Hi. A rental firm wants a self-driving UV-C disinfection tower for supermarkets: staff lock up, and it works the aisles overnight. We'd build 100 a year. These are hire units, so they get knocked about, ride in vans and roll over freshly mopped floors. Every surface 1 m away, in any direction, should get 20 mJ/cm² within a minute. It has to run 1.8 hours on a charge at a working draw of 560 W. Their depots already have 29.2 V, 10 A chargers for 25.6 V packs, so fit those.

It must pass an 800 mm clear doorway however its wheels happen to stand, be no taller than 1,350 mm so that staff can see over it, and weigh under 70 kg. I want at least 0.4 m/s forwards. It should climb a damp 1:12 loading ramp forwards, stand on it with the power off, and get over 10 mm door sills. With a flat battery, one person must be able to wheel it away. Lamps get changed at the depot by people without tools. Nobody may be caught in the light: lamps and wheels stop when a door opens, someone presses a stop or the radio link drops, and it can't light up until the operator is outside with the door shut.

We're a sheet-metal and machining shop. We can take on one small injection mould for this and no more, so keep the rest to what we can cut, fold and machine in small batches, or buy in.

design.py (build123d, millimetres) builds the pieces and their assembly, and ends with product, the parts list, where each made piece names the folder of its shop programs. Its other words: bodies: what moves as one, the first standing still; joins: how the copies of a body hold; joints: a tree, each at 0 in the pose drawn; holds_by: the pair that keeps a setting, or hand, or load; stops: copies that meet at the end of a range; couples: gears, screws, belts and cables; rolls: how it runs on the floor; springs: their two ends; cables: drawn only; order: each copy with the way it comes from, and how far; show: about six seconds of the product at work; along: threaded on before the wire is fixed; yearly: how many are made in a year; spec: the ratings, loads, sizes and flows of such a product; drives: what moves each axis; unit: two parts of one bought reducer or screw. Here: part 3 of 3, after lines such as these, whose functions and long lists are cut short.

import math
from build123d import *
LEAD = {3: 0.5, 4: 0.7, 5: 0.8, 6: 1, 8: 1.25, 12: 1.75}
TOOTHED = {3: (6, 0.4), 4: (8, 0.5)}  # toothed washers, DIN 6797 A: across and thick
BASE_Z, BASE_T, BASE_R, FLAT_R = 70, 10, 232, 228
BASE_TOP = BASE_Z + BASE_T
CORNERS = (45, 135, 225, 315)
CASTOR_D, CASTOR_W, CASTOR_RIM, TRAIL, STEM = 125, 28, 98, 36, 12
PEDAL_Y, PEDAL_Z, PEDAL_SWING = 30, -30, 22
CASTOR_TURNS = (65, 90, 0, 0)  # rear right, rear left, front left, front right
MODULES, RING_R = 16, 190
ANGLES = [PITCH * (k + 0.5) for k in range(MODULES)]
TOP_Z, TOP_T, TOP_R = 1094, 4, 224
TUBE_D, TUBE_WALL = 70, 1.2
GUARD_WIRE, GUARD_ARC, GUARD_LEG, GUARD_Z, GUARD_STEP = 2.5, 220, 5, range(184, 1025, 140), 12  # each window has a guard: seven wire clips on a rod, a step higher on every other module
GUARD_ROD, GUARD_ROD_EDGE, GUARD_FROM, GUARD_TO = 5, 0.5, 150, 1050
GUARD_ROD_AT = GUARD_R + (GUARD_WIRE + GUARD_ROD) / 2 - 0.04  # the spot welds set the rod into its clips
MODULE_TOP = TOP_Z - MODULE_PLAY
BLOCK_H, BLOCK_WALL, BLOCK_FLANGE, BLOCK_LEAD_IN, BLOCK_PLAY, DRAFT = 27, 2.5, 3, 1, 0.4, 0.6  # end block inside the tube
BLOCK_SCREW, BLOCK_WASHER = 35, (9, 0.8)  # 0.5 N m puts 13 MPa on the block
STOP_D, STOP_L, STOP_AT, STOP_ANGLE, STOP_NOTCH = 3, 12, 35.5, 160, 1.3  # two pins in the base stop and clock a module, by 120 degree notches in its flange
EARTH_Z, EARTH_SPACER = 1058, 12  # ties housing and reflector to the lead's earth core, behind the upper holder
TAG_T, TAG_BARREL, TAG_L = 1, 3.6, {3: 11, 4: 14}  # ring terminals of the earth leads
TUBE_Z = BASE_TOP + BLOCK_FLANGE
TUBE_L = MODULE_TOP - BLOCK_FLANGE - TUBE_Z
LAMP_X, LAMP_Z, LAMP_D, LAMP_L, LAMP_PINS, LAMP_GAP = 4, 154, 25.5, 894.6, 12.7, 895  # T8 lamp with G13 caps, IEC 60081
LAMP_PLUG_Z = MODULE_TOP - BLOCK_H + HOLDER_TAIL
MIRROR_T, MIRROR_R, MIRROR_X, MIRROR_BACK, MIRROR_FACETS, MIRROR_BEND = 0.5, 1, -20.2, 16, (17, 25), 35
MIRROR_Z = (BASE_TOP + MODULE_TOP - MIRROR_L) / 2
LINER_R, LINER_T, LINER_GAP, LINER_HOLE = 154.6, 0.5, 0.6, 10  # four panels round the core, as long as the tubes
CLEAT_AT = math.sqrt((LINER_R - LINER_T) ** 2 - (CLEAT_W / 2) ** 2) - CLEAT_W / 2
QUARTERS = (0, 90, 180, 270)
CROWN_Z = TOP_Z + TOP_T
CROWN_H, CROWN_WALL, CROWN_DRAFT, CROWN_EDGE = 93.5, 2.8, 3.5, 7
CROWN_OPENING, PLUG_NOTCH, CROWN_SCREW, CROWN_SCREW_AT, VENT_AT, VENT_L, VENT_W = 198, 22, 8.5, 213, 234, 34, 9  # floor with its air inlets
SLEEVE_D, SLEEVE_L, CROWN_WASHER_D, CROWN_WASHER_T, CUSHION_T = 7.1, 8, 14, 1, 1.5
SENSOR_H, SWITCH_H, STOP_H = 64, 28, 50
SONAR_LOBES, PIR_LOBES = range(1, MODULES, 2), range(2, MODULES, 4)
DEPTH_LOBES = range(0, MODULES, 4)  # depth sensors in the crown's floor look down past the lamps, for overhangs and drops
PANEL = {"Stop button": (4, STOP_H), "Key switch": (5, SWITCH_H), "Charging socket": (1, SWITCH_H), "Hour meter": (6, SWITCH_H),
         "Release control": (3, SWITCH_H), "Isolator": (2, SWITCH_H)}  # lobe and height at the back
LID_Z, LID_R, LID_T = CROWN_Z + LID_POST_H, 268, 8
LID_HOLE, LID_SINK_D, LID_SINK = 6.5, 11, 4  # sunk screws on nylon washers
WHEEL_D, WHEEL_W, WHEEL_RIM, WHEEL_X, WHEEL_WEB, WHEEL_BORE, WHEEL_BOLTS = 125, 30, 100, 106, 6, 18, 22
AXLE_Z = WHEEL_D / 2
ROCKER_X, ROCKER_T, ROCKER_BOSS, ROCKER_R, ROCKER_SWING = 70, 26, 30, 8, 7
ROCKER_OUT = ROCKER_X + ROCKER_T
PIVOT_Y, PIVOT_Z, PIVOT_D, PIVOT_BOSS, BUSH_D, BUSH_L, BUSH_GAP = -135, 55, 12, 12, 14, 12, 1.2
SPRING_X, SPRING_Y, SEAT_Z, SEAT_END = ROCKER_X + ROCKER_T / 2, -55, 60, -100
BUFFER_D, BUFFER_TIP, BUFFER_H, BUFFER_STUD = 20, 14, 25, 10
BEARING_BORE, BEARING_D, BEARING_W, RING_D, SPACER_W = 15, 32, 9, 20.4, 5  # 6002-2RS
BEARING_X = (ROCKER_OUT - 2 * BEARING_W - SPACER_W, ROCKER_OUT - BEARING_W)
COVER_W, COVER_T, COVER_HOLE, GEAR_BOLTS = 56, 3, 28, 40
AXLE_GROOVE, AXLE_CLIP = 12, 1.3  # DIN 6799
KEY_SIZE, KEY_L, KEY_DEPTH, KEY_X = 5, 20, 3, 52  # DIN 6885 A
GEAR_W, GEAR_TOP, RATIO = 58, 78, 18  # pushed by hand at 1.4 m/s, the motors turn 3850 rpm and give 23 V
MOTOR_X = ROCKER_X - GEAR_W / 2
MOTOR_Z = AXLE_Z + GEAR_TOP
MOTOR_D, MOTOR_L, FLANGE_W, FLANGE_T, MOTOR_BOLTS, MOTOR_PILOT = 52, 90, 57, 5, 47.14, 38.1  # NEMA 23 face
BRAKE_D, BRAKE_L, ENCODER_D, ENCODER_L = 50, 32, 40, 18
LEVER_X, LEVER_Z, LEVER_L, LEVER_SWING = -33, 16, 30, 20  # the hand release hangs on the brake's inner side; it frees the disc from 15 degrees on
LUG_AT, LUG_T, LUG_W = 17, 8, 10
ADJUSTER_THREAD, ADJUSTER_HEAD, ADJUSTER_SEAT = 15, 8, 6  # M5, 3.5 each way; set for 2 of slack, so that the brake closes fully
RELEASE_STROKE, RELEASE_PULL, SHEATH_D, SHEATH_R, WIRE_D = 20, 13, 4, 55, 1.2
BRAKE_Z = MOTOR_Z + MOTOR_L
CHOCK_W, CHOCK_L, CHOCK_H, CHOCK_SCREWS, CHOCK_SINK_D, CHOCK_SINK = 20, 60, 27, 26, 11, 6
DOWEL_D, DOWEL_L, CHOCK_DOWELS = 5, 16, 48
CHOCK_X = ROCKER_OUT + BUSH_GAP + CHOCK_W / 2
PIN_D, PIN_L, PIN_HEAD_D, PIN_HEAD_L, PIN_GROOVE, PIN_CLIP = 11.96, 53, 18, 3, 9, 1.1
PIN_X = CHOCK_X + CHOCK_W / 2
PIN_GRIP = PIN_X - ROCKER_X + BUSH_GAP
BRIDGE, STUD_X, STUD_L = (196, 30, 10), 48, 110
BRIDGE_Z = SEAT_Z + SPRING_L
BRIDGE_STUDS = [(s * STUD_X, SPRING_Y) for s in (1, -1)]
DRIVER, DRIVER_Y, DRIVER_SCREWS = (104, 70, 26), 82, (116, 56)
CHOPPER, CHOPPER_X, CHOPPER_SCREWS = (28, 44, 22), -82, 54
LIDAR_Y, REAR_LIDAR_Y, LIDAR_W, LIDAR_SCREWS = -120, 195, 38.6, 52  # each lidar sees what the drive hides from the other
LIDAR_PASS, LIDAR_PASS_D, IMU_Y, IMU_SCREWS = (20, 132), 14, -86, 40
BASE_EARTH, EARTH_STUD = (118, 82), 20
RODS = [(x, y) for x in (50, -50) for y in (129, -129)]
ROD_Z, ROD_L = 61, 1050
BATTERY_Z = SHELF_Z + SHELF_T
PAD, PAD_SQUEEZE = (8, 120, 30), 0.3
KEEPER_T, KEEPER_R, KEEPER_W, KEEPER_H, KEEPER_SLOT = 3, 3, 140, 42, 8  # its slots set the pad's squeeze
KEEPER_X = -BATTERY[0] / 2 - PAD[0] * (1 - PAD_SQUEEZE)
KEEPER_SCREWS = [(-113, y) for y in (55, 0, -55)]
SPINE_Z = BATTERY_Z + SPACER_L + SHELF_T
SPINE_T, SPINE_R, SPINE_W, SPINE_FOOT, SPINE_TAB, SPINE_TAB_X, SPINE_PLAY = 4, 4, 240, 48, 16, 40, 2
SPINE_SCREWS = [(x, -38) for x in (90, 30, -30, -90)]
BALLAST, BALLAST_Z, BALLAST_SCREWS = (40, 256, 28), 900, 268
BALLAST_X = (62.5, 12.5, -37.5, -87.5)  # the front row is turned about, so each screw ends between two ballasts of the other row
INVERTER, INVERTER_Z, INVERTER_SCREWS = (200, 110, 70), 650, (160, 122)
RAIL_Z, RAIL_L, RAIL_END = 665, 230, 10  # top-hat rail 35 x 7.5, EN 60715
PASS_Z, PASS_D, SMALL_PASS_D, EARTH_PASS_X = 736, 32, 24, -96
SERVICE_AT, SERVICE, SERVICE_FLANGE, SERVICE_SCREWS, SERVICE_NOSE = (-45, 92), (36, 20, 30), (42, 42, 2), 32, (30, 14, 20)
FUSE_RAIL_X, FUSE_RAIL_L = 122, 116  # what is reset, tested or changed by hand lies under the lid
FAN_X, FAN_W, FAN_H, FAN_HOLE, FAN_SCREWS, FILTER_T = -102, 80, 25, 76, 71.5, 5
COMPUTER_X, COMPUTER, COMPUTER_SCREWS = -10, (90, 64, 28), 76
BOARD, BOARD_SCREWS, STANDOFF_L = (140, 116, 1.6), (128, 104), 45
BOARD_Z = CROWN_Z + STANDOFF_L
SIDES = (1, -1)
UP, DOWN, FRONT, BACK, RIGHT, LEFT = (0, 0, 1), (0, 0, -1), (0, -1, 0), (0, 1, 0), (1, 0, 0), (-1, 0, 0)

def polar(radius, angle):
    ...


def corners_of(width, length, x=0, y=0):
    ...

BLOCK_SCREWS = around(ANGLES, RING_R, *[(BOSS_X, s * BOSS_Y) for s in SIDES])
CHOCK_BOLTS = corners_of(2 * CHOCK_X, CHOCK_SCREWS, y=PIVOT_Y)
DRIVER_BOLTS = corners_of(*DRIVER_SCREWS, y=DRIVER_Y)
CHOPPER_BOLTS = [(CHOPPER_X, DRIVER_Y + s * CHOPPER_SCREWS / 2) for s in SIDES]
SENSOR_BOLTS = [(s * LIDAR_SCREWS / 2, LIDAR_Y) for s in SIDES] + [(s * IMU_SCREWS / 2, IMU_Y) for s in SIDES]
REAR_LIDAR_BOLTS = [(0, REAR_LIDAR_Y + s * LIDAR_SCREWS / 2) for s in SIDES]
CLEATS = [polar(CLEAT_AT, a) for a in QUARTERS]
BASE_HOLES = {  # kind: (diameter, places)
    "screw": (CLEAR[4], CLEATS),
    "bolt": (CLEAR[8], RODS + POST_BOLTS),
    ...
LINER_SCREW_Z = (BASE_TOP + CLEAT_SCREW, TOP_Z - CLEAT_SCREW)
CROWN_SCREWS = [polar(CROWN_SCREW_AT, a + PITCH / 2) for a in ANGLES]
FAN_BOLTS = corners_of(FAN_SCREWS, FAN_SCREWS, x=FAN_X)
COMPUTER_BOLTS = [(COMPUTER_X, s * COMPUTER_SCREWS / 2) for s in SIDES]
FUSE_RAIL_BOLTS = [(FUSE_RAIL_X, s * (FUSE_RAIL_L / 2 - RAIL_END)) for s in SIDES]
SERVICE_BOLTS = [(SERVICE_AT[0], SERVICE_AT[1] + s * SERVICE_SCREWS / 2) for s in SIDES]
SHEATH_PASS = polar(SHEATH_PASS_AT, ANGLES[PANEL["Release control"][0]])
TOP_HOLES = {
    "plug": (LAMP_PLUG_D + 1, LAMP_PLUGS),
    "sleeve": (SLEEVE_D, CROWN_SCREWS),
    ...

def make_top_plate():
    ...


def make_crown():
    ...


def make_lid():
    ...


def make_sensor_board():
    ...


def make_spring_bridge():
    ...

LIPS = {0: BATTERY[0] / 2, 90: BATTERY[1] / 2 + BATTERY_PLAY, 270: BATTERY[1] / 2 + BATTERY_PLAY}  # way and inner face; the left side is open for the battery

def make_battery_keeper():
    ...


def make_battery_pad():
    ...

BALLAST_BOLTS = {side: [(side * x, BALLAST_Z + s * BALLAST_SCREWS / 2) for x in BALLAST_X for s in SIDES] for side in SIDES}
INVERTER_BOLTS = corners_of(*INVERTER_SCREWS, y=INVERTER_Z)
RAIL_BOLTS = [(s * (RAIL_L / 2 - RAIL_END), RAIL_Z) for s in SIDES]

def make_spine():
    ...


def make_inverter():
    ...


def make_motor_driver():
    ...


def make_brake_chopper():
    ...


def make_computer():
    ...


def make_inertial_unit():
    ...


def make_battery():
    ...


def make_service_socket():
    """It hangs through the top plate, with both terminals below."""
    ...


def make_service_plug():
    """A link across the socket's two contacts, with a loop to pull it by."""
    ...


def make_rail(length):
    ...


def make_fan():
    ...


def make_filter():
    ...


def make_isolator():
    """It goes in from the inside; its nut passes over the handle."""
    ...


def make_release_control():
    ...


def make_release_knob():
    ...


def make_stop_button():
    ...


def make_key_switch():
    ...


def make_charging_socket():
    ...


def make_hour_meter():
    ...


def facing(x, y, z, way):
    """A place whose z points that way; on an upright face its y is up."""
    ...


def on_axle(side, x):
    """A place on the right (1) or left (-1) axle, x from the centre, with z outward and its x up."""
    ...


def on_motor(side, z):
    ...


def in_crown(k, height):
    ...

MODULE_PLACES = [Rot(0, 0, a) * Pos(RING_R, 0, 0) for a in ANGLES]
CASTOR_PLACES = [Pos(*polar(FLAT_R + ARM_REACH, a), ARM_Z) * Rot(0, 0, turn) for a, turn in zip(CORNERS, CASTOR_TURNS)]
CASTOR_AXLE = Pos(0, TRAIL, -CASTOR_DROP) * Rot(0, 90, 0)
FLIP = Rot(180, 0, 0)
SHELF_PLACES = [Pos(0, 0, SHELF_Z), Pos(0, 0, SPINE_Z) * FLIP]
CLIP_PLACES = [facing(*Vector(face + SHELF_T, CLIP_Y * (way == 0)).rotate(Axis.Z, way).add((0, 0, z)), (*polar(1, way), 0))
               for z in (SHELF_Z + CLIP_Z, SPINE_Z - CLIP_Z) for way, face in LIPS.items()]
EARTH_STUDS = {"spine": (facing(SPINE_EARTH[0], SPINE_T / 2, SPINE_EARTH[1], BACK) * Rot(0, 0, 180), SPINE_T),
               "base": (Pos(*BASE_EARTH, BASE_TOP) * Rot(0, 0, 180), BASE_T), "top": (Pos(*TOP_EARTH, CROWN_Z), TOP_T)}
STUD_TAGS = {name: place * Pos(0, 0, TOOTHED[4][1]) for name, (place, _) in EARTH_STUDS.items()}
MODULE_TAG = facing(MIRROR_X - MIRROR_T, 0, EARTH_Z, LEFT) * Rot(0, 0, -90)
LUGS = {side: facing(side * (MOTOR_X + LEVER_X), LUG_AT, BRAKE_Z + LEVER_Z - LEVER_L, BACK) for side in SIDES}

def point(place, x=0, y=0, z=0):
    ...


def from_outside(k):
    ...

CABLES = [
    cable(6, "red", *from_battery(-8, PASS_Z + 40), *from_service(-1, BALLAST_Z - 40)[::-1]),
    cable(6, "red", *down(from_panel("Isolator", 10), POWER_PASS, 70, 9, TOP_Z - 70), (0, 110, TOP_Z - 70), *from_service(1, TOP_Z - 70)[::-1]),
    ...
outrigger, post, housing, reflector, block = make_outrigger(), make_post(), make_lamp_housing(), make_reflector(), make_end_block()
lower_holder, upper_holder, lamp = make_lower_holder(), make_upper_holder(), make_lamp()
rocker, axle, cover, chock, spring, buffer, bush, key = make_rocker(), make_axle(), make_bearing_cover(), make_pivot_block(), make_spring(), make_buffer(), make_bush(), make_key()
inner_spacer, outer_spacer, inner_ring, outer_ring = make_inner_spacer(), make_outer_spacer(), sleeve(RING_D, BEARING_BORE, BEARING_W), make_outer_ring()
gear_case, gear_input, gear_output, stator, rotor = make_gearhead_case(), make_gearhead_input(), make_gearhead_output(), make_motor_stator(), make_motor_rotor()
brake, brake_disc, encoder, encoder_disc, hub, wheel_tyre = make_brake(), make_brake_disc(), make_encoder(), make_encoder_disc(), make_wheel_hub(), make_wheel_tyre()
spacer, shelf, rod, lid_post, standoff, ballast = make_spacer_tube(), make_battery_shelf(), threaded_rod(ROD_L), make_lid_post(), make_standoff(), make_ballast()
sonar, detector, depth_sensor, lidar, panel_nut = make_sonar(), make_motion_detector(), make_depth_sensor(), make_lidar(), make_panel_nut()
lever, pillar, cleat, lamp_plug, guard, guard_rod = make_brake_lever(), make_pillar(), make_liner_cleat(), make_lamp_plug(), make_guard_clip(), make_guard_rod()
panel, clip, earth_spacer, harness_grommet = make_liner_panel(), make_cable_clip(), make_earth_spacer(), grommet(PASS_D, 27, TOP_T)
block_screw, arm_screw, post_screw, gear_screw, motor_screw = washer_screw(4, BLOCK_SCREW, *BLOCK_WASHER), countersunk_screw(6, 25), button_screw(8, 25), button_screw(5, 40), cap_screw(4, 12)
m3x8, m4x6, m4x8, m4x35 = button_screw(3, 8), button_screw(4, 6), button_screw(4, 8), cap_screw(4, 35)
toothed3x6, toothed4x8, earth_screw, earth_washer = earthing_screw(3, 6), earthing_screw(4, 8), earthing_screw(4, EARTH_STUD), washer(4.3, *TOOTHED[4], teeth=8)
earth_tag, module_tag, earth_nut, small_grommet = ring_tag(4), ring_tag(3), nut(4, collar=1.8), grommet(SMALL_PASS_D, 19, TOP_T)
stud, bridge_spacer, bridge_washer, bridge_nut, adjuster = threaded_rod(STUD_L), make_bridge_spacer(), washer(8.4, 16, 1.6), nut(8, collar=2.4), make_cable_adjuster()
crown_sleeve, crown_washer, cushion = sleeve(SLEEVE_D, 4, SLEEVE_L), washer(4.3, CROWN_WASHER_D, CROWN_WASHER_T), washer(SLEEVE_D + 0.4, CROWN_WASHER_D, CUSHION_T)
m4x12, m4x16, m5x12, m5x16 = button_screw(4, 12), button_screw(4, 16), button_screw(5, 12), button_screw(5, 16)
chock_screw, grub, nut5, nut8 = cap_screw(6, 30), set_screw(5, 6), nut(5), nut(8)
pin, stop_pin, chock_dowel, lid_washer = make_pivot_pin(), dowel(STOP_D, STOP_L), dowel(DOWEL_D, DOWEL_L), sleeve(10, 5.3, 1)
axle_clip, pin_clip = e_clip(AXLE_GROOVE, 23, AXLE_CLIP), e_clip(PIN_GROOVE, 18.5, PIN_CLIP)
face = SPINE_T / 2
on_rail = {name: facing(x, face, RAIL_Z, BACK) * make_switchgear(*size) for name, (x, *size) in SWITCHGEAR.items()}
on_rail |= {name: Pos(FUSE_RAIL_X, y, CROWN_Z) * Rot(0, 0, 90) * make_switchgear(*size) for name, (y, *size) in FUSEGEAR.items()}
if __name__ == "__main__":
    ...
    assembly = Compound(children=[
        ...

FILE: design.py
        *[Pos(s * SPRING_X - ROCKER_T / 2, 0, AXLE_Z) * rocker for s in SIDES],  # Rocker
        *[facing(s * x, PIVOT_Y, PIVOT_Z, (s * way, 0, 0)) * bush for s in SIDES for x, way in ((ROCKER_X, 1), (ROCKER_OUT, -1))],  # Pivot bush
        *[on_axle(s, 0) * axle for s in SIDES],  # Axle
        *[on_axle(s, x) * inner_ring for s in SIDES for x in BEARING_X],  # Inner ring
        *[on_axle(s, x) * outer_ring for s in SIDES for x in BEARING_X],  # Outer ring
        *[on_axle(s, BEARING_X[0] + BEARING_W) * inner_spacer for s in SIDES],  # Inner spacer
        *[on_axle(s, BEARING_X[0] + BEARING_W) * outer_spacer for s in SIDES],  # Outer spacer
        *[on_axle(s, BEARING_X[0] - AXLE_CLIP) * axle_clip for s in SIDES],  # Axle clip
        *[on_axle(s, KEY_X) * Pos(BEARING_BORE / 2 - KEY_DEPTH, 0, 0) * key for s in SIDES],  # Key
        *[on_axle(s, ROCKER_OUT) * cover for s in SIDES],  # Bearing cover
        *[on_axle(s, ROCKER_OUT + COVER_T) * Pos(x, y, 0) * gear_screw for s in SIDES for x, y in corners_of(GEAR_BOLTS, GEAR_BOLTS)],  # Gearhead screw
        *[on_motor(s, AXLE_Z) * gear_case for s in SIDES],  # Gearhead case
        *[on_motor(s, AXLE_Z) * gear_input for s in SIDES],  # Gearhead input
        *[on_axle(s, MOTOR_X) * gear_output for s in SIDES],  # Gearhead output
        *[on_motor(s, MOTOR_Z) * stator for s in SIDES],  # Motor stator
        *[on_motor(s, MOTOR_Z) * rotor for s in SIDES],  # Motor rotor
        *[on_motor(s, MOTOR_Z + FLANGE_T) * Pos(x, y, 0) * motor_screw for s in SIDES for x, y in corners_of(MOTOR_BOLTS, MOTOR_BOLTS)],  # Motor screw
        *[on_motor(s, BRAKE_Z) * brake for s in SIDES],  # Brake
        *[on_motor(s, BRAKE_Z) * lever for s in SIDES],  # Brake lever
        *[LUGS[s] * adjuster for s in SIDES],  # Cable adjuster
        *[LUGS[s] * Pos(0, 0, LUG_T) * Rot(0, 0, 30) * nut5 for s in SIDES],  # Adjuster nut
        *[on_motor(s, BRAKE_Z + 4) * brake_disc for s in SIDES],  # Brake disc
        *[on_motor(s, BRAKE_Z + BRAKE_L) * encoder for s in SIDES],  # Encoder
        *[on_motor(s, BRAKE_Z + BRAKE_L + 9) * encoder_disc for s in SIDES],  # Encoder disc
        *[on_axle(s, WHEEL_X) * hub for s in SIDES],  # Wheel hub
        *[on_axle(s, WHEEL_X + WHEEL_W / 2) * wheel_tyre for s in SIDES],  # Wheel tyre
        *[on_axle(s, WHEEL_X + WHEEL_WEB) * Pos(x, y, 0) * m5x12 for s in SIDES for x, y in corners_of(WHEEL_BOLTS, WHEEL_BOLTS)],  # Wheel screw
        *[Pos(s * CHOCK_X, PIVOT_Y, BASE_Z) * FLIP * chock for s in SIDES],  # Pivot block
        *[Pos(x, y, BASE_Z - DOWEL_L / 2) * chock_dowel for x, y in BASE_HOLES["dowel"][1]],  # Dowel
        *[Pos(x, y, BASE_Z - CHOCK_H + CHOCK_SINK) * FLIP * chock_screw for x, y in CHOCK_BOLTS],  # Pivot block screw
        *[facing(s * PIN_X, PIVOT_Y, PIVOT_Z, (-s, 0, 0)) * pin for s in SIDES],  # Pivot pin
        *[Pos(s * CHOCK_X, PIVOT_Y, PIVOT_Z - PIN_D / 2 - 6) * FLIP * grub for s in SIDES],  # Set screw
        *[facing(s * (PIN_X - PIN_GRIP), PIVOT_Y, PIVOT_Z, (-s, 0, 0)) * Rot(0, 0, 90) * pin_clip for s in SIDES],  # Pivot clip
        *[facing(s * SPRING_X, SPRING_Y, z, way) * buffer for z, way in ((SEAT_Z, UP), (BRIDGE_Z, DOWN)) for s in SIDES],  # Buffer
        *[Pos(s * SPRING_X, SPRING_Y, SEAT_Z) * spring for s in SIDES],  # Spring
        Pos(0, SPRING_Y, BRIDGE_Z) * make_spring_bridge(),  # Spring bridge-1
        *[Pos(x, y, ROD_Z + STUD_L) * stud for x, y in BRIDGE_STUDS],  # Bridge stud
        *[Pos(x, y, BASE_TOP) * bridge_spacer for x, y in BRIDGE_STUDS],  # Bridge spacer
        *[Pos(x, y, BRIDGE_Z + BRIDGE[2]) * bridge_washer for x, y in BRIDGE_STUDS],  # Bridge washer
        *[Pos(x, y, BRIDGE_Z + BRIDGE[2] + 1.6) * bridge_nut for x, y in BRIDGE_STUDS],  # Bridge nut
        Pos(0, DRIVER_Y, BASE_TOP) * make_motor_driver(),  # Motor driver-1
        Pos(CHOPPER_X, DRIVER_Y, BASE_TOP) * make_brake_chopper(),  # Brake chopper-1
        *[Pos(x, y, BASE_TOP + 2) * m4x8 for x, y in DRIVER_BOLTS + CHOPPER_BOLTS],  # Driver screw
        *[place * lidar for place in (Pos(0, LIDAR_Y, BASE_TOP), Pos(0, REAR_LIDAR_Y, BASE_Z - 2) * Rot(0, 0, 90))],  # Lidar
        Pos(0, IMU_Y, BASE_TOP) * make_inertial_unit(),  # Inertial unit-1
        *[facing(x, y, z, way) * m3x8 for z, way, bolts in ((BASE_TOP + 2, UP, SENSOR_BOLTS), (BASE_Z - 2, DOWN, REAR_LIDAR_BOLTS)) for x, y in bolts],  # Sensor screw

        *[Pos(x, y, ROD_Z + ROD_L) * rod for x, y in RODS],  # Tie rod
        *[facing(x, y, BASE_Z, DOWN) * nut8 for x, y in RODS + BRIDGE_STUDS],  # Rod nut
        *[Pos(x, y, z) * spacer for z in (BASE_TOP, BATTERY_Z) for x, y in RODS],  # Spacer tube
        *[Pos(x, y, SPINE_Z) * pillar for x, y in RODS],  # Pillar
        *[place * shelf for place in SHELF_PLACES],  # Battery shelf

        *[place * clip for place in CLIP_PLACES],  # Cable clip
        Pos(0, 0, BATTERY_Z) * make_battery(),  # Battery-1
        Pos(0, 0, BATTERY_Z) * make_battery_keeper(),  # Battery keeper-1
        facing(KEEPER_X, 0, BATTERY_Z + KEEPER_H - PAD[2] / 2 - 1, RIGHT) * make_battery_pad(),  # Battery pad-1
        *[Pos(x, y, BATTERY_Z + KEEPER_T) * m4x8 for x, y in KEEPER_SCREWS],  # Keeper screw
        Pos(0, 0, SPINE_Z) * make_spine(),  # Spine-1
        *[Pos(x, y, SPINE_Z + SPINE_T) * m4x8 for x, y in SPINE_SCREWS],  # Spine screw
        *[facing(s * x, s * face, BALLAST_Z, (0, s, 0)) * ballast for s in SIDES for x in BALLAST_X],  # Ballast
        *[facing(x, s * (face + 2), z, (0, s, 0)) * toothed4x8 for s in SIDES for x, z in BALLAST_BOLTS[s]],  # Ballast screw
        facing(0, -face, INVERTER_Z, FRONT) * make_inverter(),  # Inverter-1
        *[facing(x, -face - 2, z, FRONT) * m4x6 for x, z in INVERTER_BOLTS],  # Inverter screw
        facing(0, face, RAIL_Z, BACK) * make_rail(RAIL_L),  # Rail-1
        Pos(FUSE_RAIL_X, 0, CROWN_Z) * Rot(0, 0, 90) * make_rail(FUSE_RAIL_L),  # Fuse rail-1
        *[facing(x, face + 1, z, BACK) * m4x6 for x, z in RAIL_BOLTS],  # Rail screw
        *[Pos(x, y, CROWN_Z + 1) * m4x6 for x, y in FUSE_RAIL_BOLTS],  # Rail screw
        *[place * Pos(0, 0, -plate) * FLIP * earth_screw for place, plate in EARTH_STUDS.values()],  # Earth screw
        *[place * earth_washer for place, _ in EARTH_STUDS.values()],  # Earth washer
        *[place * earth_tag for place in STUD_TAGS.values()],  # Earth tag
        *[place * Pos(0, 0, TAG_T) * earth_nut for place in STUD_TAGS.values()],  # Earth nut
        on_rail["Left end stop"],  # End stop-1
        on_rail["Earth block"],  # Earth block-1
        on_rail["Precharge unit"],  # Precharge unit-1
        on_rail["Lamp contactor"],  # Contactor-1
        on_rail["Drive contactor"],  # Contactor-2
        on_rail["Safety relay"],  # Safety relay-1
        on_rail["Bank relay A"],  # Bank relay-1
        on_rail["Bank relay B"],  # Bank relay-2
        on_rail["Minus block"],  # Minus block-1
        on_rail["Right end stop"],  # End stop-2
        on_rail["Rear end stop"],  # End stop-3
        on_rail["Charge diode"],  # Charge diode-1
        on_rail["Fuse block"],  # Fuse block-1
        on_rail["Breaker"],  # Breaker-1
        on_rail["Radio stop"],  # Radio stop-1
        on_rail["Front end stop"],  # End stop-4
        *[Rot(0, 0, a) * Pos(0, 0, TUBE_Z) * panel for a in QUARTERS],  # Liner panel
        *[Rot(0, 0, a) * facing(CLEAT_AT, 0, z, way) * cleat for z, way in ((BASE_TOP, UP), (TOP_Z, DOWN)) for a in QUARTERS],  # Liner cleat
        *[facing(x, y, BASE_Z, DOWN) * m4x16 for x, y in CLEATS],  # Lower cleat screw
        *[Pos(x, y, CROWN_Z) * m4x12 for x, y in CLEATS],  # Upper cleat screw
        *[Rot(0, 0, a) * facing(LINER_R, 0, z, RIGHT) * toothed4x8 for a in QUARTERS for z in LINER_SCREW_Z],  # Liner screw

        *[place * Pos(0, 0, TUBE_Z) * housing for place in MODULE_PLACES],  # Lamp housing
        *[place * Pos(0, 0, MIRROR_Z) * reflector for place in MODULE_PLACES],  # Reflector
        *[place * end * block for end in (Pos(0, 0, BASE_TOP), Pos(0, 0, MODULE_TOP) * FLIP) for place in MODULE_PLACES],  # End block
        *[Pos(x, y, BASE_TOP + BLOCK_H) * block_screw for x, y in BLOCK_SCREWS],  # Block screw
        *[Pos(x, y, CROWN_Z) * m5x16 for x, y in TOP_HOLES["M5"][1]],  # Locating screw
        *[place * MODULE_TAG * module_tag for place in MODULE_PLACES],  # Module tag
        *[place * facing(MIRROR_X - MIRROR_T - TAG_T, 0, EARTH_Z, LEFT) * earth_spacer for place in MODULE_PLACES],  # Earth spacer
        *[place * facing(x, 0, EARTH_Z, way) * toothed3x6 for place in MODULE_PLACES for x, way in ((MIRROR_X, RIGHT), (-TUBE_D / 2, LEFT))],  # Spacer screw
        *[place * Pos(LAMP_X, 0, BASE_TOP + BLOCK_H) * lower_holder for place in MODULE_PLACES],  # Lower holder
        *[place * Pos(LAMP_X, 0, MODULE_TOP - BLOCK_H) * FLIP * upper_holder for place in MODULE_PLACES],  # Upper holder
        *[place * Pos(LAMP_X, 0, LAMP_PLUG_Z) * lamp_plug for place in MODULE_PLACES],  # Lamp plug
        *[place * Pos(LAMP_X, 0, LAMP_Z) * lamp for place in MODULE_PLACES[1::2]],  # Lamp
        *[place * Pos(LAMP_X, 0, LAMP_Z) * lamp for place in MODULE_PLACES[::2]],  # Standby tube
        *[place * Pos(0, 0, z + GUARD_STEP * (k % 2)) * guard for k, place in enumerate(MODULE_PLACES) for z in GUARD_Z],  # Guard clip
        *[place * Pos(GUARD_ROD_AT, 0, GUARD_FROM) * guard_rod for place in MODULE_PLACES],  # Guard rod

        Pos(0, 0, TOP_Z) * make_top_plate(),  # Top plate-1
        *[place * harness_grommet for place in [*[Pos(x, y, TOP_Z) for x, y in TOP_HOLES["harness"][1]], facing(0, face, PASS_Z, FRONT)]],  # Harness grommet
        *[place * small_grommet for place in (Pos(*SHEATH_PASS, TOP_Z), facing(EARTH_PASS_X, face, PASS_Z, FRONT))],  # Small grommet
        Pos(*SERVICE_AT, CROWN_Z) * make_service_socket(),  # Service socket-1
        *[Pos(x, y, CROWN_Z + SERVICE_FLANGE[2]) * m4x8 for x, y in SERVICE_BOLTS],  # Socket screw
        Pos(*SERVICE_AT, CROWN_Z + SERVICE_FLANGE[2]) * make_service_plug(),  # Service plug-1
        *[Pos(x, y, CROWN_Z) * lid_post for x, y in RODS],  # Lid post
        Pos(FAN_X, 0, CROWN_Z) * make_fan(),  # Fan-1
        Pos(FAN_X, 0, CROWN_Z + FAN_H) * make_filter(),  # Filter-1
        *[Pos(x, y, CROWN_Z + FAN_H + FILTER_T) * m4x35 for x, y in FAN_BOLTS],  # Fan screw
        Pos(COMPUTER_X, 0, CROWN_Z) * make_computer(),  # Computer-1
        *[Pos(x, y, CROWN_Z + 2) * m4x6 for x, y in COMPUTER_BOLTS],  # Computer screw
        *[Pos(x, y, CROWN_Z) * standoff for x, y in corners_of(*BOARD_SCREWS)],  # Standoff
        Pos(0, 0, BOARD_Z) * make_sensor_board(),  # Sensor board-1
        *[Pos(x, y, BOARD_Z + BOARD[2]) * m3x8 for x, y in corners_of(*BOARD_SCREWS)],  # Board screw
        Pos(0, 0, CROWN_Z) * make_crown(),  # Crown-1
        *[Pos(x, y, TOP_Z) * crown_sleeve for x, y in CROWN_SCREWS],  # Crown sleeve
        *[Pos(x, y, TOP_Z + SLEEVE_L - CUSHION_T) * cushion for x, y in CROWN_SCREWS],  # Crown cushion
        *[Pos(x, y, TOP_Z + SLEEVE_L) * crown_washer for x, y in CROWN_SCREWS],  # Crown washer
        *[Pos(x, y, TOP_Z + SLEEVE_L + CROWN_WASHER_T) * m4x8 for x, y in CROWN_SCREWS],  # Crown screw
        *[Rot(0, 0, ANGLES[k]) * facing(VENT_AT, 0, CROWN_Z, DOWN) * depth_sensor for k in DEPTH_LOBES],  # Depth sensor
        *[in_crown(k, SENSOR_H) * sonar for k in SONAR_LOBES],  # Sonar
        *[in_crown(k, SENSOR_H) * detector for k in PIR_LOBES],  # Motion detector
        in_crown(*PANEL["Stop button"]) * make_stop_button(),  # Stop button-1
        in_crown(*PANEL["Key switch"]) * make_key_switch(),  # Key switch-1
        in_crown(*PANEL["Charging socket"]) * make_charging_socket(),  # Charging socket-1
        in_crown(*PANEL["Hour meter"]) * make_hour_meter(),  # Hour meter-1
        in_crown(*PANEL["Release control"]) * make_release_control(),  # Release control-1
        in_crown(*PANEL["Release control"]) * make_release_knob(),  # Release knob-1
        in_crown(*PANEL["Isolator"]) * make_isolator(),  # Isolator-1
        *[in_crown(*place) * Pos(0, 0, -CROWN_WALL) * FLIP * panel_nut for name, place in PANEL.items() if name != "Isolator"],  # Panel nut
        in_crown(*PANEL["Isolator"]) * panel_nut,  # Panel nut-6
        Pos(0, 0, LID_Z) * make_lid(),  # Lid-1
        *[Pos(x, y, LID_Z + LID_T - LID_SINK) * lid_washer for x, y in RODS],  # Lid washer
        *[Pos(x, y, LID_Z + LID_T - LID_SINK + 1) * m5x16 for x, y in RODS],  # Lid screw
    ])


# ---------------------------------------------------------------- the product


def some(name, numbers):
    return [f"{name}-{n}" for n in numbers]


def first(count, *names):
    return [copy for name in names for copy in some(name, range(1, count + 1))]


def share(n, count, *names):
    """The copies that belong to the n-th of several like units, of which each has count."""
    return [copy for name in names for copy in some(name, range((n - 1) * count + 1, n * count + 1))]


def put(copies, way=UP, travel=60, **more):
    return {"put": copies, "from": list(way), "travel": travel, **more}


def made(folder, material, finish, **more):
    return {"folder": folder, "material": material, "finish": finish, **more}


def bought(name, finish, grams, material="plastic", **more):
    return {"bought": name, "finish": finish, "material": material, "grams": grams, **more}


def thread(d, start, end, male=False, pitch=None):
    return {"male": male, "d": d, "pitch": pitch or LEAD[d], "from": list(start), "to": list(end)}


def earthing(d, length, grams):
    return bought(f"button head screw M{d} x {length} with captive toothed lock washer, DIN 6900", "zinc steel", grams, "steel",
                  threads=[thread(d, (0, 0, 0), (0, 0, TOOTHED[d][1] - length), male=True)])


def outward(angle):
    return (*polar(1, angle), 0)


def drive_steps(n, side):
    out, inward = (side, 0, 0), (-side, 0, 0)
    axle = [{"put": [f"Axle-{n}"]}, put([f"Bearing cover-{n}"], inward, 70),
            put([f"Inner ring-{2 * n}", f"Outer ring-{2 * n}"], inward, 70),
            put(share(n, 1, "Inner spacer", "Outer spacer"), inward),
            put([f"Inner ring-{2 * n - 1}", f"Outer ring-{2 * n - 1}"], inward),
            put([f"Axle clip-{n}"], DOWN, 30),
            put([f"Key-{n}"], UP, 20)]
    return [{"put": [f"Rocker-{n}"]},
            put([f"Pivot bush-{2 * n - 1}"], inward, 20), put([f"Pivot bush-{2 * n}"], out, 20),
            put([f"Buffer-{n}"]),
            {"group": f"axle {n}", "steps": axle}, put([f"@axle {n}"], out, 80),
            put(share(n, 1, "Gearhead case", "Gearhead input", "Gearhead output"), inward),
            put(share(n, 4, "Gearhead screw"), out),
            put(share(n, 1, "Wheel hub", "Wheel tyre"), out), put(share(n, 4, "Wheel screw"), out)]


def motor_steps(n):
    return [{"put": share(n, 1, "Motor stator", "Motor rotor", "Brake", "Brake lever", "Brake disc", "Encoder", "Encoder disc")},
            {"group": f"adjuster {n}", "steps": [{"put": [f"Cable adjuster-{n}"]}, put([f"Adjuster nut-{n}"], FRONT, 20)]}, put([f"@adjuster {n}"], BACK, 20)]


def earth_steps(n, way):
    return [put([f"Earth screw-{n}"], -Vector(way), 30), *[put([f"Earth {name}-{n}"], way, 30) for name in ("washer", "tag", "nut")]]


def module_steps(n):
    top = [{"put": [f"End block-{n + MODULES}"]}, put([f"Upper holder-{n}"], DOWN, 30)]
    return [{"put": [f"End block-{n}"]}, put([f"Lower holder-{n}"], UP, 30), put([f"Reflector-{n}"], UP, 60), put([f"Lamp housing-{n}"], UP, TUBE_L),
            put([f"Module tag-{n}"]), put([f"Earth spacer-{n}"]), put([f"Spacer screw-{2 * n - 1}"], outward(ANGLES[n - 1])), put([f"Spacer screw-{2 * n}"], outward(ANGLES[n - 1] + 180), 20),
            {"group": f"cap {n}", "steps": top}, put([f"@cap {n}"])]


def module_way(k):
    """A module slides in between base and top plate. One beside an outrigger goes in before its neighbour, and steps round the leg."""
    if k % 4 in (0, 3):
        return put([f"@module {k + 1}"], outward(ANGLES[k]), 150)
    side = 90 * round(ANGLES[k] / 90)
    out, aside = Vector(outward(side)), Vector(outward(side + 90)) * (1 if k % 4 == 2 else -1)
    return {"put": [f"@module {k + 1}"], "path": [list(out * 6), list(out * 10 + aside * 12), list(out * 200)]}


def block_screw_step(k):
    """The screws come in through the empty window, and so does the driver."""
    return {"put": share(k + 1, 2, "Block screw"), "path": [[0, 0, 120], list(Vector(outward(ANGLES[k])) * 200)]}


def lamp_of(k):
    return f"{'Lamp' if k % 2 else 'Standby tube'}-{k // 2 + 1}"


def lamp_step(k):
    """A quarter turn frees the pins; the lamp then steps aside, away from the nearest outrigger."""
    out, aside = Vector(outward(ANGLES[k])), Vector(outward(ANGLES[k] + 90)) * (-1 if k % 4 < 2 else 1)
    return {"put": [lamp_of(k)], "turn": {"at": list(point(MODULE_PLACES[k], LAMP_X)), "axis": UP, "angle": 90}, "path": [list(out * 23), list(aside * 14), list(out * 25), [0, 0, 35], list(out * 200)]}


def panel_steps(n, name):
    way = Vector(from_outside(PANEL[name][0])) * (-1 if name == "Isolator" else 1)
    return [put([f"{name}-1"] + ["Release knob-1"] * (name == "Release control"), way, 50), put([f"Panel nut-{n}"], -way, 50)]


DRIVES = {"right": (1, 1), "left": (2, -1)}
CASTORS = {"rear right": 1, "rear left": 2, "front left": 3, "front right": 4}
LOCKING = {name: n for name, n in CASTORS.items() if name.startswith("rear")}
ON_RAIL = ["End stop-1", "Earth block-1", "Precharge unit-1", "Contactor-1", "Contactor-2", "Safety relay-1", "Bank relay-1", "Bank relay-2", "Minus block-1", "End stop-2"]
ON_FUSE_RAIL = ["End stop-3", "Charge diode-1", "Fuse block-1", "Breaker-1", "Radio stop-1", "End stop-4"]
CASTOR = "apparatus swivel castor 125 x 28, M12 stem, double ball race, 100 kg; the rear pair with a latching brake"
GEARHEAD = f"right-angle planetary gearbox {RATIO}:1, 15 mm hollow output, NEMA 23 input to 6000 rpm, 12 N m"
# The brakes give 4.3 N m at each wheel: a 1:12 ramp asks 1.6, and the gearhead bears 12.
MOTOR = "brushless motor 24 V 120 W 3000 rpm (6000 at most) 0.38 N m, with 0.24 N m spring brake, its varistor and release lever, and 500-line encoder"
WHEEL = "non-marking polyurethane drive wheel 125 x 30, flange fitting, bore 18 and four holes for M5"
RELEASE = f"turn-to-lock pull control 22 mm, stroke {RELEASE_STROKE}, with an equaliser for two Bowden cables and an opening contact 24 V 1 A"
BONDED = "stainless washer 4.3 x 14 x 1 with a bonded EPDM face of 1.5"
SATIN, BRIGHT = "#b4c4e4 paint", "aluminium"
PANEL_THREAD = [thread(22, (0, 0, 0), (0, 0, -17), male=True, pitch=1)]

product = {
    "name": "Mobile UV-C disinfection tower",
    "yearly": 100,
    "pieces": {
        "Base plate": made("base_plate", "aluminium 5052-H32", BRIGHT),
        "Post": made("post", "aluminium 6061-T6", BRIGHT),
        "Outrigger": made("outrigger", "aluminium 6063-T6", SATIN),
        "Lamp housing": made("lamp_housing", "aluminium 6063-T6", SATIN),
        "Reflector": made("reflector", "aluminium 1050-H14", "polished aluminium"),
        "End block": made("end_block", "PBT-GF30 V0", "#1c2238 plastic"),
        "Liner panel": made("liner_panel", "aluminium 5052-H32", BRIGHT),
        "Liner cleat": made("liner_cleat", "aluminium 6061-T6", BRIGHT),
        "Guard clip": made("guard_clip", "stainless spring steel 301", "stainless steel", flexible=True),
        "Guard rod": made("guard_rod", "stainless steel 304", "stainless steel"),
        "Top plate": made("top_plate", "aluminium 5052-H32", BRIGHT),
        "Crown": made("crown", "ASA", "#5a6cb8 paint"),
        "Lid": made("lid", "acrylic", "#2a3050 plastic"),
        "Lid post": made("lid_post", "aluminium 6061-T6", BRIGHT),
        "Sensor board": made("sensor_board", "FR4", "green plastic"),
        "Rocker": made("rocker", "aluminium 6061-T6", BRIGHT),
        "Axle": made("axle", "steel C45", "blackened steel"),
        "Inner spacer": made("inner_spacer", "aluminium 6061-T6", BRIGHT),
        "Outer spacer": made("outer_spacer", "aluminium 6061-T6", BRIGHT),
        "Bearing cover": made("bearing_cover", "aluminium 5052-H32", BRIGHT),
        "Pivot block": made("pivot_block", "aluminium 6061-T6", BRIGHT),
        "Pivot pin": made("pivot_pin", "stainless steel 420", "stainless steel"),
        "Spring bridge": made("spring_bridge", "aluminium 6061-T6", BRIGHT),
        "Bridge spacer": made("bridge_spacer", "aluminium 6063-T6", BRIGHT),
        "Spring": made("spring", "spring steel", "blackened steel"),
        "Spacer tube": made("spacer_tube", "aluminium 6063-T6", BRIGHT),
        "Pillar": made("pillar", "aluminium 6063-T6", BRIGHT),
        "Battery shelf": made("battery_shelf", "aluminium 5052-H32", BRIGHT),
        "Battery keeper": made("battery_keeper", "aluminium 5052-H32", BRIGHT),
        "Battery pad": made("battery_pad", "foam", "black rubber"),
        "Spine": made("spine", "aluminium 5052-H32", BRIGHT),

        "Castor head": bought(CASTOR, "zinc steel", 130, "steel", threads=[thread(12, (0, 0, 0), (0, 0, STEM), male=True)]),
        "Castor fork": bought(CASTOR, "zinc steel", 330, "steel"),
        "Castor pedal": bought(CASTOR, "zinc steel", 50, "steel"),
        "Castor wheel": bought(CASTOR, "#8794b4 plastic", 140),
        "Castor tyre": bought(CASTOR, "#1e2440 rubber", 120, "rubber"),
        "Wheel hub": bought(WHEEL, "dark grey paint", 260, "aluminium"),
        "Wheel tyre": bought(WHEEL, "#7880a8 rubber", 150, "rubber"),
        "Gearhead case": bought(GEARHEAD, "#3c4468 paint", 620, "aluminium", threads=[
            *[thread(5, (GEAR_W / 2, y, z), (GEAR_W / 2 - 14, y, z)) for y, z in corners_of(GEAR_BOLTS, GEAR_BOLTS)],
            *[thread(4, (x, y, GEAR_TOP), (x, y, GEAR_TOP - 10)) for x, y in corners_of(MOTOR_BOLTS, MOTOR_BOLTS)]]),
        "Gearhead input": bought(GEARHEAD, "steel", 220, "steel"),
        "Gearhead output": bought(GEARHEAD, "steel", 170, "steel"),
        "Motor stator": bought(MOTOR, "black paint", 620, "aluminium"),
        "Motor rotor": bought(MOTOR, "steel", 280, "steel"),
        "Brake": bought(MOTOR, "zinc steel", 290, "steel", threads=[thread(5, *[(LEVER_X, s * y, LEVER_Z - LEVER_L) for y in (LUG_AT + LUG_T, LUG_AT)]) for s in SIDES]),
        "Brake lever": bought(MOTOR, "zinc steel", 8, "steel"),
        "Brake disc": bought(MOTOR, "dark grey paint", 20, "steel"),
        "Encoder": bought(MOTOR, "black plastic", 25),
        "Encoder disc": bought(MOTOR, "steel", 3, "steel"),
        "Cable adjuster": bought("Bowden barrel adjuster M5 x 15, for a lined 4 mm sheath", "brass", 4, "brass", threads=[thread(5, (0, 0, ADJUSTER_THREAD), (0, 0, 0), male=True)]),
        "Pivot bush": bought("flanged polymer plain bearing 12 x 14 x 12", "dark grey plastic", 1),
        "Buffer": bought("conical rubber buffer 20 x 25, M6 stud", "black rubber", 14, "rubber", threads=[thread(6, (0, 0, 0), (0, 0, -BUFFER_STUD), male=True)]),
        "Key": bought("parallel key DIN 6885 A 5 x 5 x 20", "steel", 4, "steel"),
        "Lamp": bought("germicidal UV-C lamp T8 55 W, G13, 895 long", "white plastic", 130, "glass"),
        # the same lamp, listed apart because the second bank stays dark while the first burns
        "Standby tube": bought("germicidal UV-C lamp T8 55 W, G13, 895 long, second bank", "clear", 130, "glass"),
        "Lower holder": bought("G13 twist-lock pillar lampholder 250 V 2 A, snap-in", "white plastic", 22),
        "Upper holder": bought("G13 twist-lock sprung lampholder 250 V 2 A, snap-in, with a five-pole inlet", "white plastic", 14),
        "Lamp plug": bought("keyed five-pole cable connector 400 V 5 A, with leading earth and cord grip for 6 to 8 mm", "black plastic", 12),
        "Ballast": bought("electronic ballast 230 V, 2 x 55 W, with a three-way push-in earth terminal", "white paint", 230, "steel"),
        "Inverter": bought("sine inverter 24 V to 230 V 800 W, neutral earthed, with fan and thermal cut-out", "blue paint", 1700, "aluminium"),
        "Battery": bought("LiFePO4 battery 25.6 V 50 Ah, with protection board, 50 A fuse, thermistor and plug", "dark grey plastic", 10800),
        "Rail": bought("top-hat rail 35 x 7.5, 230 long", "zinc steel", 75, "steel"),
        "Fuse rail": bought("top-hat rail 35 x 7.5, 116 long", "zinc steel", 38, "steel"),
        "Fuse block": bought("rail fuse block 32 V DC: 40 A, 25 A, 15 A and 3 A", "light grey plastic", 130),
        "Contactor": bought("rail contactor 40 A DC, 24 V 4 W coil, two mirror contacts", "light grey plastic", 260),
        "Precharge unit": bought("rail precharge relay 24 V with 10 ohm resistor and contactor output", "light grey plastic", 90),
        "Charge diode": bought("rail ideal diode module 30 V 20 A", "light grey plastic", 60),
        "Safety relay": bought("two-channel safety relay 24 V, three safety contacts 6 A, monitored manual reset and feedback loop", "yellow plastic", 160),
        "Radio stop": bought("rail receiver of a radio safety stop with door switches and a door station, 24 V, two safety contacts, and a contact each for the station's RESET and START", "yellow plastic", 110),
        "Bank relay": bought("force-guided rail relay, two changeover contacts 250 V 8 A and a mirror contact, 24 V coil", "blue plastic", 60),
        "Breaker": bought("rail circuit breaker 230 V 4 A, with 30 mA residual current trip", "white plastic", 110),
        "End stop": bought("snap-on end stop for a 35 mm rail", "light grey plastic", 7),
        "Minus block": bought("rail distribution block 80 A", "black plastic", 70),
        "Earth block": bought("rail protective earth terminal, twelve spring clamps for 2.5 mm2", "green plastic", 40),
        "Service socket": bought("finger-safe panel socket of a battery service disconnect 60 V 80 A", "black plastic", 60),
        "Service plug": bought("keyed link plug of a battery service disconnect 60 V 80 A", "orange plastic", 40),
        "Motor driver": bought("two-channel brushless motor driver 18 to 36 V 2 x 15 A, with safe torque off, low-side brake outputs, motion output, encoder inputs and CAN",
                               "black paint", 260, "aluminium"),
        "Brake chopper": bought("shunt regulator 31 V 10 A, fed by the bus, with its resistor", "black paint", 70, "aluminium"),
        "Computer": bought("navigation computer 9 to 36 V 8 W, with radio and CAN", "black paint", 200, "aluminium"),
        "Lidar": bought("360 degree lidar 12 m, 5 V", "black plastic", 47),
        "Inertial unit": bought("inertial measuring unit 5 V", "orange plastic", 20),
        "Fan": bought("fan 80 x 80 x 25, 24 V 3 W", "black plastic", 80),
        "Filter": bought("finger guard 80 x 80 with dust filter", "black plastic", 15),
        "Sonar": bought("ultrasonic range sensor 5 V, snap-in for walls of 2 to 3.5", "#303860 plastic", 14),
        "Motion detector": bought("passive infrared motion sensor 5 V, 12 m, signal output and closed-circuit alarm contact, snap-in for walls of 2 to 3.5", "white plastic", 5),
        "Depth sensor": bought("time-of-flight depth sensor 5 V, 100 x 100 degrees, 2.5 m, snap-in for walls of 2 to 3.5", "black plastic", 8),
        "Stop button": bought("emergency stop button 22 mm, two opening contacts 24 V 3 A", "red plastic", 45, threads=PANEL_THREAD),
        "Key switch": bought("key switch 22 mm, 24 V 5 A, OFF - ON - RESET with spring return", "chrome", 50, threads=PANEL_THREAD),
        "Charging socket": bought("panel socket 22 mm, two poles 30 V 15 A, with a contact that the plug opens", "black plastic", 25, threads=PANEL_THREAD),
        "Hour meter": bought("hour meter 22 mm, 24 V", "black plastic", 20, threads=PANEL_THREAD),
        "Release control": bought(RELEASE, "black plastic", 50, threads=PANEL_THREAD),
        "Release knob": bought(RELEASE, "yellow plastic", 20),
        "Isolator": bought("battery isolator switch 22 mm, 48 V 100 A", "red plastic", 80, threads=[thread(22, (0, 0, 0), (0, 0, 8), male=True, pitch=1)]),
        "Panel nut": bought("ring nut M22 x 1", "black plastic", 2, threads=[thread(22, (0, 0, 0), (0, 0, 5), pitch=1)]),
        "Cable clip": bought("self-adhesive cable clip 18 x 16", "black plastic", 2),
        "Earth spacer": bought("hexagon spacer M3 x 12, tapped through", "stainless steel", 2, "steel", threads=[thread(3, (0, 0, 0), (0, 0, EARTH_SPACER))]),
        "Harness grommet": bought("rubber grommet for a 32 mm hole, 4 mm sheet", "black rubber", 4, "rubber"),
        "Small grommet": bought("rubber grommet for a 24 mm hole, 4 mm sheet", "black rubber", 3, "rubber"),
        "Earth screw": earthing(4, EARTH_STUD, 2.4),
        "Ballast screw": earthing(4, 8, 1.4),
        "Liner screw": earthing(4, 8, 1.4),
        "Spacer screw": earthing(3, 6, 0.6),
        "Earth washer": bought("toothed lock washer DIN 6797 A 4.3", "zinc steel", 0.1, "steel"),
        "Earth tag": bought("tinned crimp ring terminal M4", "steel", 1, "copper"),
        "Module tag": bought("tinned crimp ring terminal M3", "steel", 0.7, "copper"),
        "Block screw": bought(f"button head screw M4 x {BLOCK_SCREW} with captive plain washer and nylon locking patch, DIN 6900", "zinc steel", 4, "steel",
                              threads=[thread(4, (0, 0, 0), (0, 0, BLOCK_WASHER[1] - BLOCK_SCREW), male=True)]),
        "Crown washer": bought(BONDED, "stainless steel", 1.1, "steel"),
        "Crown cushion": bought(BONDED, "black rubber", 0.2, "rubber EPDM"),
        "Standoff": bought("hexagon spacer M3 x 45, male and female", "brass", 9, "brass",
                           threads=[thread(3, (0, 0, 0), (0, 0, -6), male=True), thread(3, (0, 0, STANDOFF_L), (0, 0, STANDOFF_L - 8))]),
        **{name: {"bought": size} for size, names in {
            "BEARING 6002": ["Inner ring", "Outer ring"], "DIN6799 12": ["Axle clip"], "DIN6799 9": ["Pivot clip"], f"ROD M8x{ROD_L}": ["Tie rod"],
            "ISO7380 M8x25": ["Post screw"], "ISO7380 M5x40": ["Gearhead screw"], "ISO4762 M4x12": ["Motor screw"],
            f"ROD M8x{STUD_L}": ["Bridge stud"], "ISO7380 M5x12": ["Wheel screw"], "ISO4762 M6x30": ["Pivot block screw"], "ISO4026 M5x6": ["Set screw"],
            "ISO7380 M4x6": ["Inverter screw", "Rail screw", "Computer screw"], "ISO7380 M3x8": ["Sensor screw", "Board screw"],
            "ISO7380 M4x8": ["Spine screw", "Keeper screw", "Driver screw", "Crown screw", "Socket screw"], "ISO4762 M4x35": ["Fan screw"],
            "ISO7380 M4x12": ["Upper cleat screw"], "ISO7380 M4x16": ["Lower cleat screw"], "ISO7380 M5x16": ["Locating screw"], f"STANDOFF M4x{SLEEVE_L}": ["Crown sleeve"],
            f"ISO2338 {STOP_D}x{STOP_L}": ["Stop pin"], f"ISO2338 {DOWEL_D}x{DOWEL_L}": ["Dowel"],
            "ISO4032 M8": ["Rod nut"], "ISO7040 M8": ["Bridge nut"], "ISO7089 M8": ["Bridge washer"], "ISO10511 M4": ["Earth nut"],
            "ISO4035 M5": ["Adjuster nut"]}.items() for name in names},
        "Outrigger screw": {"bought": "ISO10642 M6x25", "finish": "stainless steel"},
        "Lid screw": {"bought": "ISO7380 M5x16", "finish": "stainless steel"},
        "Lid washer": {"bought": "NYLON M5"},
    },
    "bodies": {
        "frame": ["Base plate-1"],
        **{f"{name} rocker": share(n, 1, "Rocker", "Outer spacer", "Bearing cover", "Gearhead case", "Motor stator", "Brake", "Encoder", "Buffer", "Cable adjuster", "Adjuster nut")
           + share(n, 2, "Pivot bush", "Outer ring") + share(n, 4, "Gearhead screw", "Motor screw") for name, (n, _) in DRIVES.items()},
        **{f"{name} wheel": share(n, 1, "Axle", "Inner spacer", "Axle clip", "Gearhead output", "Wheel hub", "Wheel tyre", "Key")
           + share(n, 2, "Inner ring") + share(n, 4, "Wheel screw") for name, (n, _) in DRIVES.items()},
        **{f"{name} rotor": share(n, 1, "Motor rotor", "Gearhead input", "Brake disc", "Encoder disc") for name, (n, _) in DRIVES.items()},
        **{f"{name} brake lever": [f"Brake lever-{n}"] for name, (n, _) in DRIVES.items()},
        "release knob": ["Release knob-1"],
        **{f"{name} fork": [f"Castor fork-{n}"] for name, n in CASTORS.items()},
        **{f"{name} pedal": [f"Castor pedal-{n}"] for name, n in LOCKING.items()},
        **{f"{name} castor": share(n, 1, "Castor wheel", "Castor tyre") for name, n in CASTORS.items()},
    },
    "joins": [
        *[[bush, f"Rocker-{n}", "press"] for n in (1, 2) for bush in share(n, 2, "Pivot bush")],
        *[[ring, f"Axle-{n}", "press"] for n in (1, 2) for ring in share(n, 2, "Inner ring")],
        *[[f"Lamp housing-{n}", f"End block-{m}", "glue"] for n in range(1, MODULES + 1) for m in (n, n + MODULES)],
        *[[f"{end} holder-{n}", f"End block-{n + more}", "snap"] for end, more in (("Lower", 0), ("Upper", MODULES)) for n in range(1, MODULES + 1)],
        *[[f"Lamp plug-{n}", f"Upper holder-{n}", "press"] for n in range(1, MODULES + 1)],
        *[[pin, "Base plate-1", "press"] for pin in first(2 * MODULES, "Stop pin") + first(4, "Dowel")],
        *[[bush, "Top plate-1", "press"] for bush in first(MODULES, "Crown sleeve")],
        ["Service plug-1", "Service socket-1", "press"],
        *[[clip, f"Lamp housing-{n}", "clamp"] for n in range(1, MODULES + 1) for clip in share(n, len(GUARD_Z), "Guard clip")],
        *[[clip, f"Guard rod-{n}", "weld"] for n in range(1, MODULES + 1) for clip in share(n, len(GUARD_Z), "Guard clip")],
        ["Battery pad-1", "Battery keeper-1", "glue"],
        *[[clip, f"Battery shelf-{n}", "glue"] for n in (1, 2) for clip in share(n, len(LIPS), "Cable clip")],
        *[[sensor, "Crown-1", "snap"] for sensor in first(8, "Sonar") + first(4, "Motion detector", "Depth sensor")],
        *[[module, "Rail-1", "snap"] for module in ON_RAIL],
        *[[module, "Fuse rail-1", "snap"] for module in ON_FUSE_RAIL],
    ],
    "joints": [
        *[joint for name, (_, side) in DRIVES.items() for joint in (
            {"name": f"{name} rocker", "type": "hinge", "on": "frame", "moves": f"{name} rocker", "at": [side * SPRING_X, PIVOT_Y, PIVOT_Z], "axis": [1, 0, 0],
             "range": [-ROCKER_SWING, ROCKER_SWING]},  # a level floor holds it at 0; it droops only over a dip
            {"name": f"{name} wheel", "type": "hinge", "on": f"{name} rocker", "moves": f"{name} wheel", "at": [side * SPRING_X, 0, AXLE_Z], "axis": [1, 0, 0]},
            {"name": f"{name} rotor", "type": "hinge", "on": f"{name} rocker", "moves": f"{name} rotor", "at": [side * MOTOR_X, 0, MOTOR_Z], "axis": [0, 0, side]},
            {"name": f"{name} brake lever", "type": "hinge", "on": f"{name} rocker", "moves": f"{name} brake lever", "at": [side * (MOTOR_X + LEVER_X), 0, BRAKE_Z + LEVER_Z],
             "axis": [1, 0, 0], "range": [0, LEVER_SWING]})],
        # Pulled and locked, it opens both brakes without power, so that the tower can be pushed by hand.
        {"name": "brake release", "type": "slide", "on": "frame", "moves": "release knob", "at": list(point(in_crown(*PANEL["Release control"]))),
         "axis": from_outside(PANEL["Release control"][0]), "range": [0, RELEASE_PULL], "holds_by": first(1, "Release knob", "Release control")},
        *[joint for name, n in CASTORS.items() for place in [CASTOR_PLACES[n - 1]] for joint in (
            {"name": f"{name} swivel", "type": "hinge", "on": "frame", "moves": f"{name} fork", "at": list(point(place, z=-14)), "axis": UP},
            {"name": f"{name} castor", "type": "hinge", "on": f"{name} fork", "moves": f"{name} castor", "at": list(point(place * CASTOR_AXLE)), "axis": list(place.x_axis.direction)})],
        *[{"name": f"{name} pedal", "type": "hinge", "on": f"{name} fork", "moves": f"{name} pedal", "at": list(point(place, 0, PEDAL_Y, PEDAL_Z)), "axis": list(-place.x_axis.direction),
           "range": [0, PEDAL_SWING], "holds_by": share(n, 1, "Castor pedal", "Castor fork")} for name, n in LOCKING.items() for place in [CASTOR_PLACES[n - 1]]],
    ],
    "stops": [{"joint": f"{name} rocker", "at": at, "between": pair} for name, (n, _) in DRIVES.items()
              for at, pair in ((ROCKER_SWING, [f"Buffer-{n}", f"Buffer-{n + 2}"]), (-ROCKER_SWING, [f"Rocker-{n}", "Base plate-1"]))],
    "couples": [{"follows": f"{name} rotor", "drive": f"{name} wheel", "ratio": RATIO, "between": share(n, 1, "Gearhead input", "Gearhead output"), "unit": True} for name, (n, _) in DRIVES.items()]
    + [{"follows": f"{name} brake lever", "drive": "brake release", "ratio": LEVER_SWING / RELEASE_PULL, "cable": True} for name in DRIVES],
    # 0.38 N m x 18 x 0.7 rated; the driver's current limit sets the peak
    "drives": [{"joint": f"{name} wheel", "by": share(n, 1, "Motor stator", "Motor rotor"), "rated": 4.8, "peak": 8, "speed": 460, "brake": True} for name, (n, _) in DRIVES.items()],
    "springs": [{"copy": f"Spring-{n}", "from": [f"{name} rocker", [side * SPRING_X, SPRING_Y, SEAT_Z]], "to": ["frame", [side * SPRING_X, SPRING_Y, BRIDGE_Z]]} for name, (n, side) in DRIVES.items()],
    "rolls": {"along": FRONT, "wheels": [[f"{name} wheel", f"Wheel tyre-{n}"] for name, (n, _) in DRIVES.items()] + [[f"{name} castor", f"Castor tyre-{n}"] for name, n in CASTORS.items()]},

    "cables": CABLES,
    # Service: the isolator is outside; the battery's service plug, fuses, breaker and lamp plugs lie under the lid. That plug goes in last and comes out first,
    # so crown and isolator are wired dead. With the castors on blocks, a drive wheel is unscrewed below the base, moves 4 outward and drops out.
    # For a repair in the core, the tower stays on the floor: the four modules of one side are unscrewed from above and slide out, and the panel behind them follows.
    "order": [
        {"put": ["Base plate-1"]}, put(first(2 * MODULES, "Stop pin")), put(first(4, "Dowel"), DOWN),
        put(first(4, "Post", "Liner cleat")), put(first(8, "Post screw") + first(4, "Lower cleat screw"), DOWN),
        put(first(2, "Pivot block") + ["Lidar-2"], DOWN), put(first(4, "Pivot block screw") + some("Sensor screw", (5, 6)), DOWN),
        put(first(1, "Lidar", "Inertial unit", "Motor driver", "Brake chopper")), put(first(6, "Driver screw") + first(4, "Sensor screw")), *earth_steps(2, UP),
        put(first(2, "Bridge stud")), put(some("Rod nut", (5, 6)), DOWN),
        *[step for n, side in DRIVES.values() for step in ({"group": f"drive {n}", "steps": drive_steps(n, side)}, put([f"@drive {n}"], DOWN, 120))],
        put(["Pivot pin-1"], RIGHT), put(["Pivot pin-2"], LEFT), put(first(2, "Set screw", "Pivot clip"), DOWN),
        *[step for n, a in enumerate(CORNERS, 1) for step in (put([f"Outrigger-{n}"], outward(a)), put(share(n, 2, "Outrigger screw"), outward(a), 30))],
        *[put(share(n, 1, "Castor head", "Castor fork", "Castor wheel", "Castor tyre") + [f"Castor pedal-{n}"] * (n in LOCKING.values()), DOWN, 170) for n in CASTORS.values()],
        put(first(2, "Spring", "Bridge spacer"), UP, STUD_L),
        {"group": "bridge", "steps": [{"put": ["Spring bridge-1"]}, put(some("Buffer", (3, 4)), DOWN, 20)]},
        put(["@bridge"], UP, STUD_L), put(first(2, "Bridge washer")), put(first(2, "Bridge nut")),
        *[step for n in (1, 2) for step in ({"group": f"motor {n}", "steps": motor_steps(n)}, put([f"@motor {n}"]))], put(first(8, "Motor screw"), UP, 145),
        put(first(4, "Tie rod"), UP, 250), put(first(4, "Rod nut"), DOWN), put(first(4, "Spacer tube"), UP, ROD_L), put(["Battery shelf-1"], UP, 820),
        put(some("Spacer tube", range(5, 9)), UP, 820), put(["Battery shelf-2"], UP, 600), put(first(4, "Pillar"), UP, 600),
        *[put(some("Cable clip", (n, n + len(LIPS))), outward(way)) for n, way in enumerate(LIPS, 1)],
        {"group": "spine", "steps": [
            {"put": ["Spine-1"]}, put(["Harness grommet-8", "Small grommet-2"], FRONT, 20), put(["Rail-1"] + first(4, "Ballast"), BACK), put(first(2, "Rail screw") + first(8, "Ballast screw"), BACK),
            put(share(2, 4, "Ballast"), FRONT), put(share(2, 8, "Ballast screw"), FRONT), *earth_steps(1, BACK)]},
        put(["@spine"], UP, 560), put(first(4, "Spine screw"), UP, 560),
        {"group": "top", "steps": [
            {"put": ["Top plate-1"]}, put(first(MODULES, "Crown sleeve"), DOWN, 20), put(first(7, "Harness grommet") + ["Small grommet-1"], UP, 20),
            put(share(2, 4, "Liner cleat"), DOWN), put(["Service socket-1"]), put(first(4, "Upper cleat screw") + first(2, "Socket screw")), *earth_steps(3, UP)]},
        put(["@top"]), put(first(4, "Lid post") + first(1, "Fan", "Computer", "Fuse rail")), put(["Filter-1"]),
        {"put": ["Inverter-1"], "path": [[0, -5, 0], [260, 0, 0]]}, put(first(4, "Inverter screw"), FRONT, 100),
        *[{"put": [module], "path": [[0, 8, 0], [300, 0, 0]]} for module in ON_RAIL],
        put(["Battery-1"], LEFT, 330),
        {"group": "keeper", "steps": [{"put": ["Battery keeper-1"]}, put(["Battery pad-1"], RIGHT)]}, put(["@keeper"], LEFT, 150), put(first(3, "Keeper screw"), UP, 30),
        *[step for n, a in enumerate(QUARTERS, 1) for step in (put([f"Liner panel-{n}"], outward(a), 250), put(share(n, 2, "Liner screw"), outward(a)))],
        *[step for k in sorted(range(MODULES), key=lambda k: k % 4 in (0, 3)) for step in (
            {"group": f"module {k + 1}", "steps": module_steps(k + 1)}, module_way(k), block_screw_step(k))],
        put(first(MODULES, "Locating screw") + first(4, "Fan screw", "Standoff") + first(2, "Computer screw") + some("Rail screw", (3, 4))),
        *[put([module]) for module in ON_FUSE_RAIL],
        put(["Sensor board-1"]), put(first(4, "Board screw")),
        {"group": "crown", "steps": [
            {"put": ["Crown-1"]},
            *[put([f"Sonar-{n}"], from_outside(k), 30) for n, k in enumerate(SONAR_LOBES, 1)],
            *[put([f"Motion detector-{n}"], from_outside(k), 30) for n, k in enumerate(PIR_LOBES, 1)],
            put(first(4, "Depth sensor"), DOWN, 30),
            *[step for n, name in enumerate(PANEL, 1) for step in panel_steps(n, name)]]},
        put(["@crown"], UP, 120), put(first(MODULES, "Crown washer", "Crown cushion"), UP, 120), put(first(MODULES, "Crown screw", "Lamp plug"), UP, 120),
        put(["Service plug-1"], UP, 120), put(["Lid-1"]), put(first(4, "Lid washer")), put(first(4, "Lid screw")),
        *[lamp_step(k) for k in range(MODULES)],
        *[step for n, k in enumerate(range(MODULES), 1) for step in (
            {"group": f"guard {n}", "steps": [{"put": [f"Guard rod-{n}"]}, put(share(n, len(GUARD_Z), "Guard clip"), outward(ANGLES[k] + 180))]}, put([f"@guard {n}"], outward(ANGLES[k]), 80))],
    ],
    "show": [
        {"light": True, "seconds": 0.8},
        {"move": {"roll": 120, "rear right swivel": -CASTOR_TURNS[0], "rear left swivel": -CASTOR_TURNS[1]}, "seconds": 1.2},
        {"move": {"roll": 800}, "seconds": 2},
        {"move": {"right rocker": ROCKER_SWING, "left rocker": ROCKER_SWING}, "seconds": 0.5},
        {"move": {"right rocker": 0, "left rocker": 0}, "seconds": 0.5},
        {"move": {"roll": 650, **{f"{name} swivel": 180 - CASTOR_TURNS[n - 1] for name, n in CASTORS.items()}}, "seconds": 1.2},
        {"move": {"roll": 400}, "seconds": 1.4},
        {"move": {"brake release": RELEASE_PULL, **{f"{name} pedal": PEDAL_SWING for name in LOCKING}}, "seconds": 0.4},
    ],
    "spec": {"grams": 58000,
             "size": [None, None, LID_Z + LID_T], "volts": 25.6, "watts": 560, "run_hours": 1.8},
}
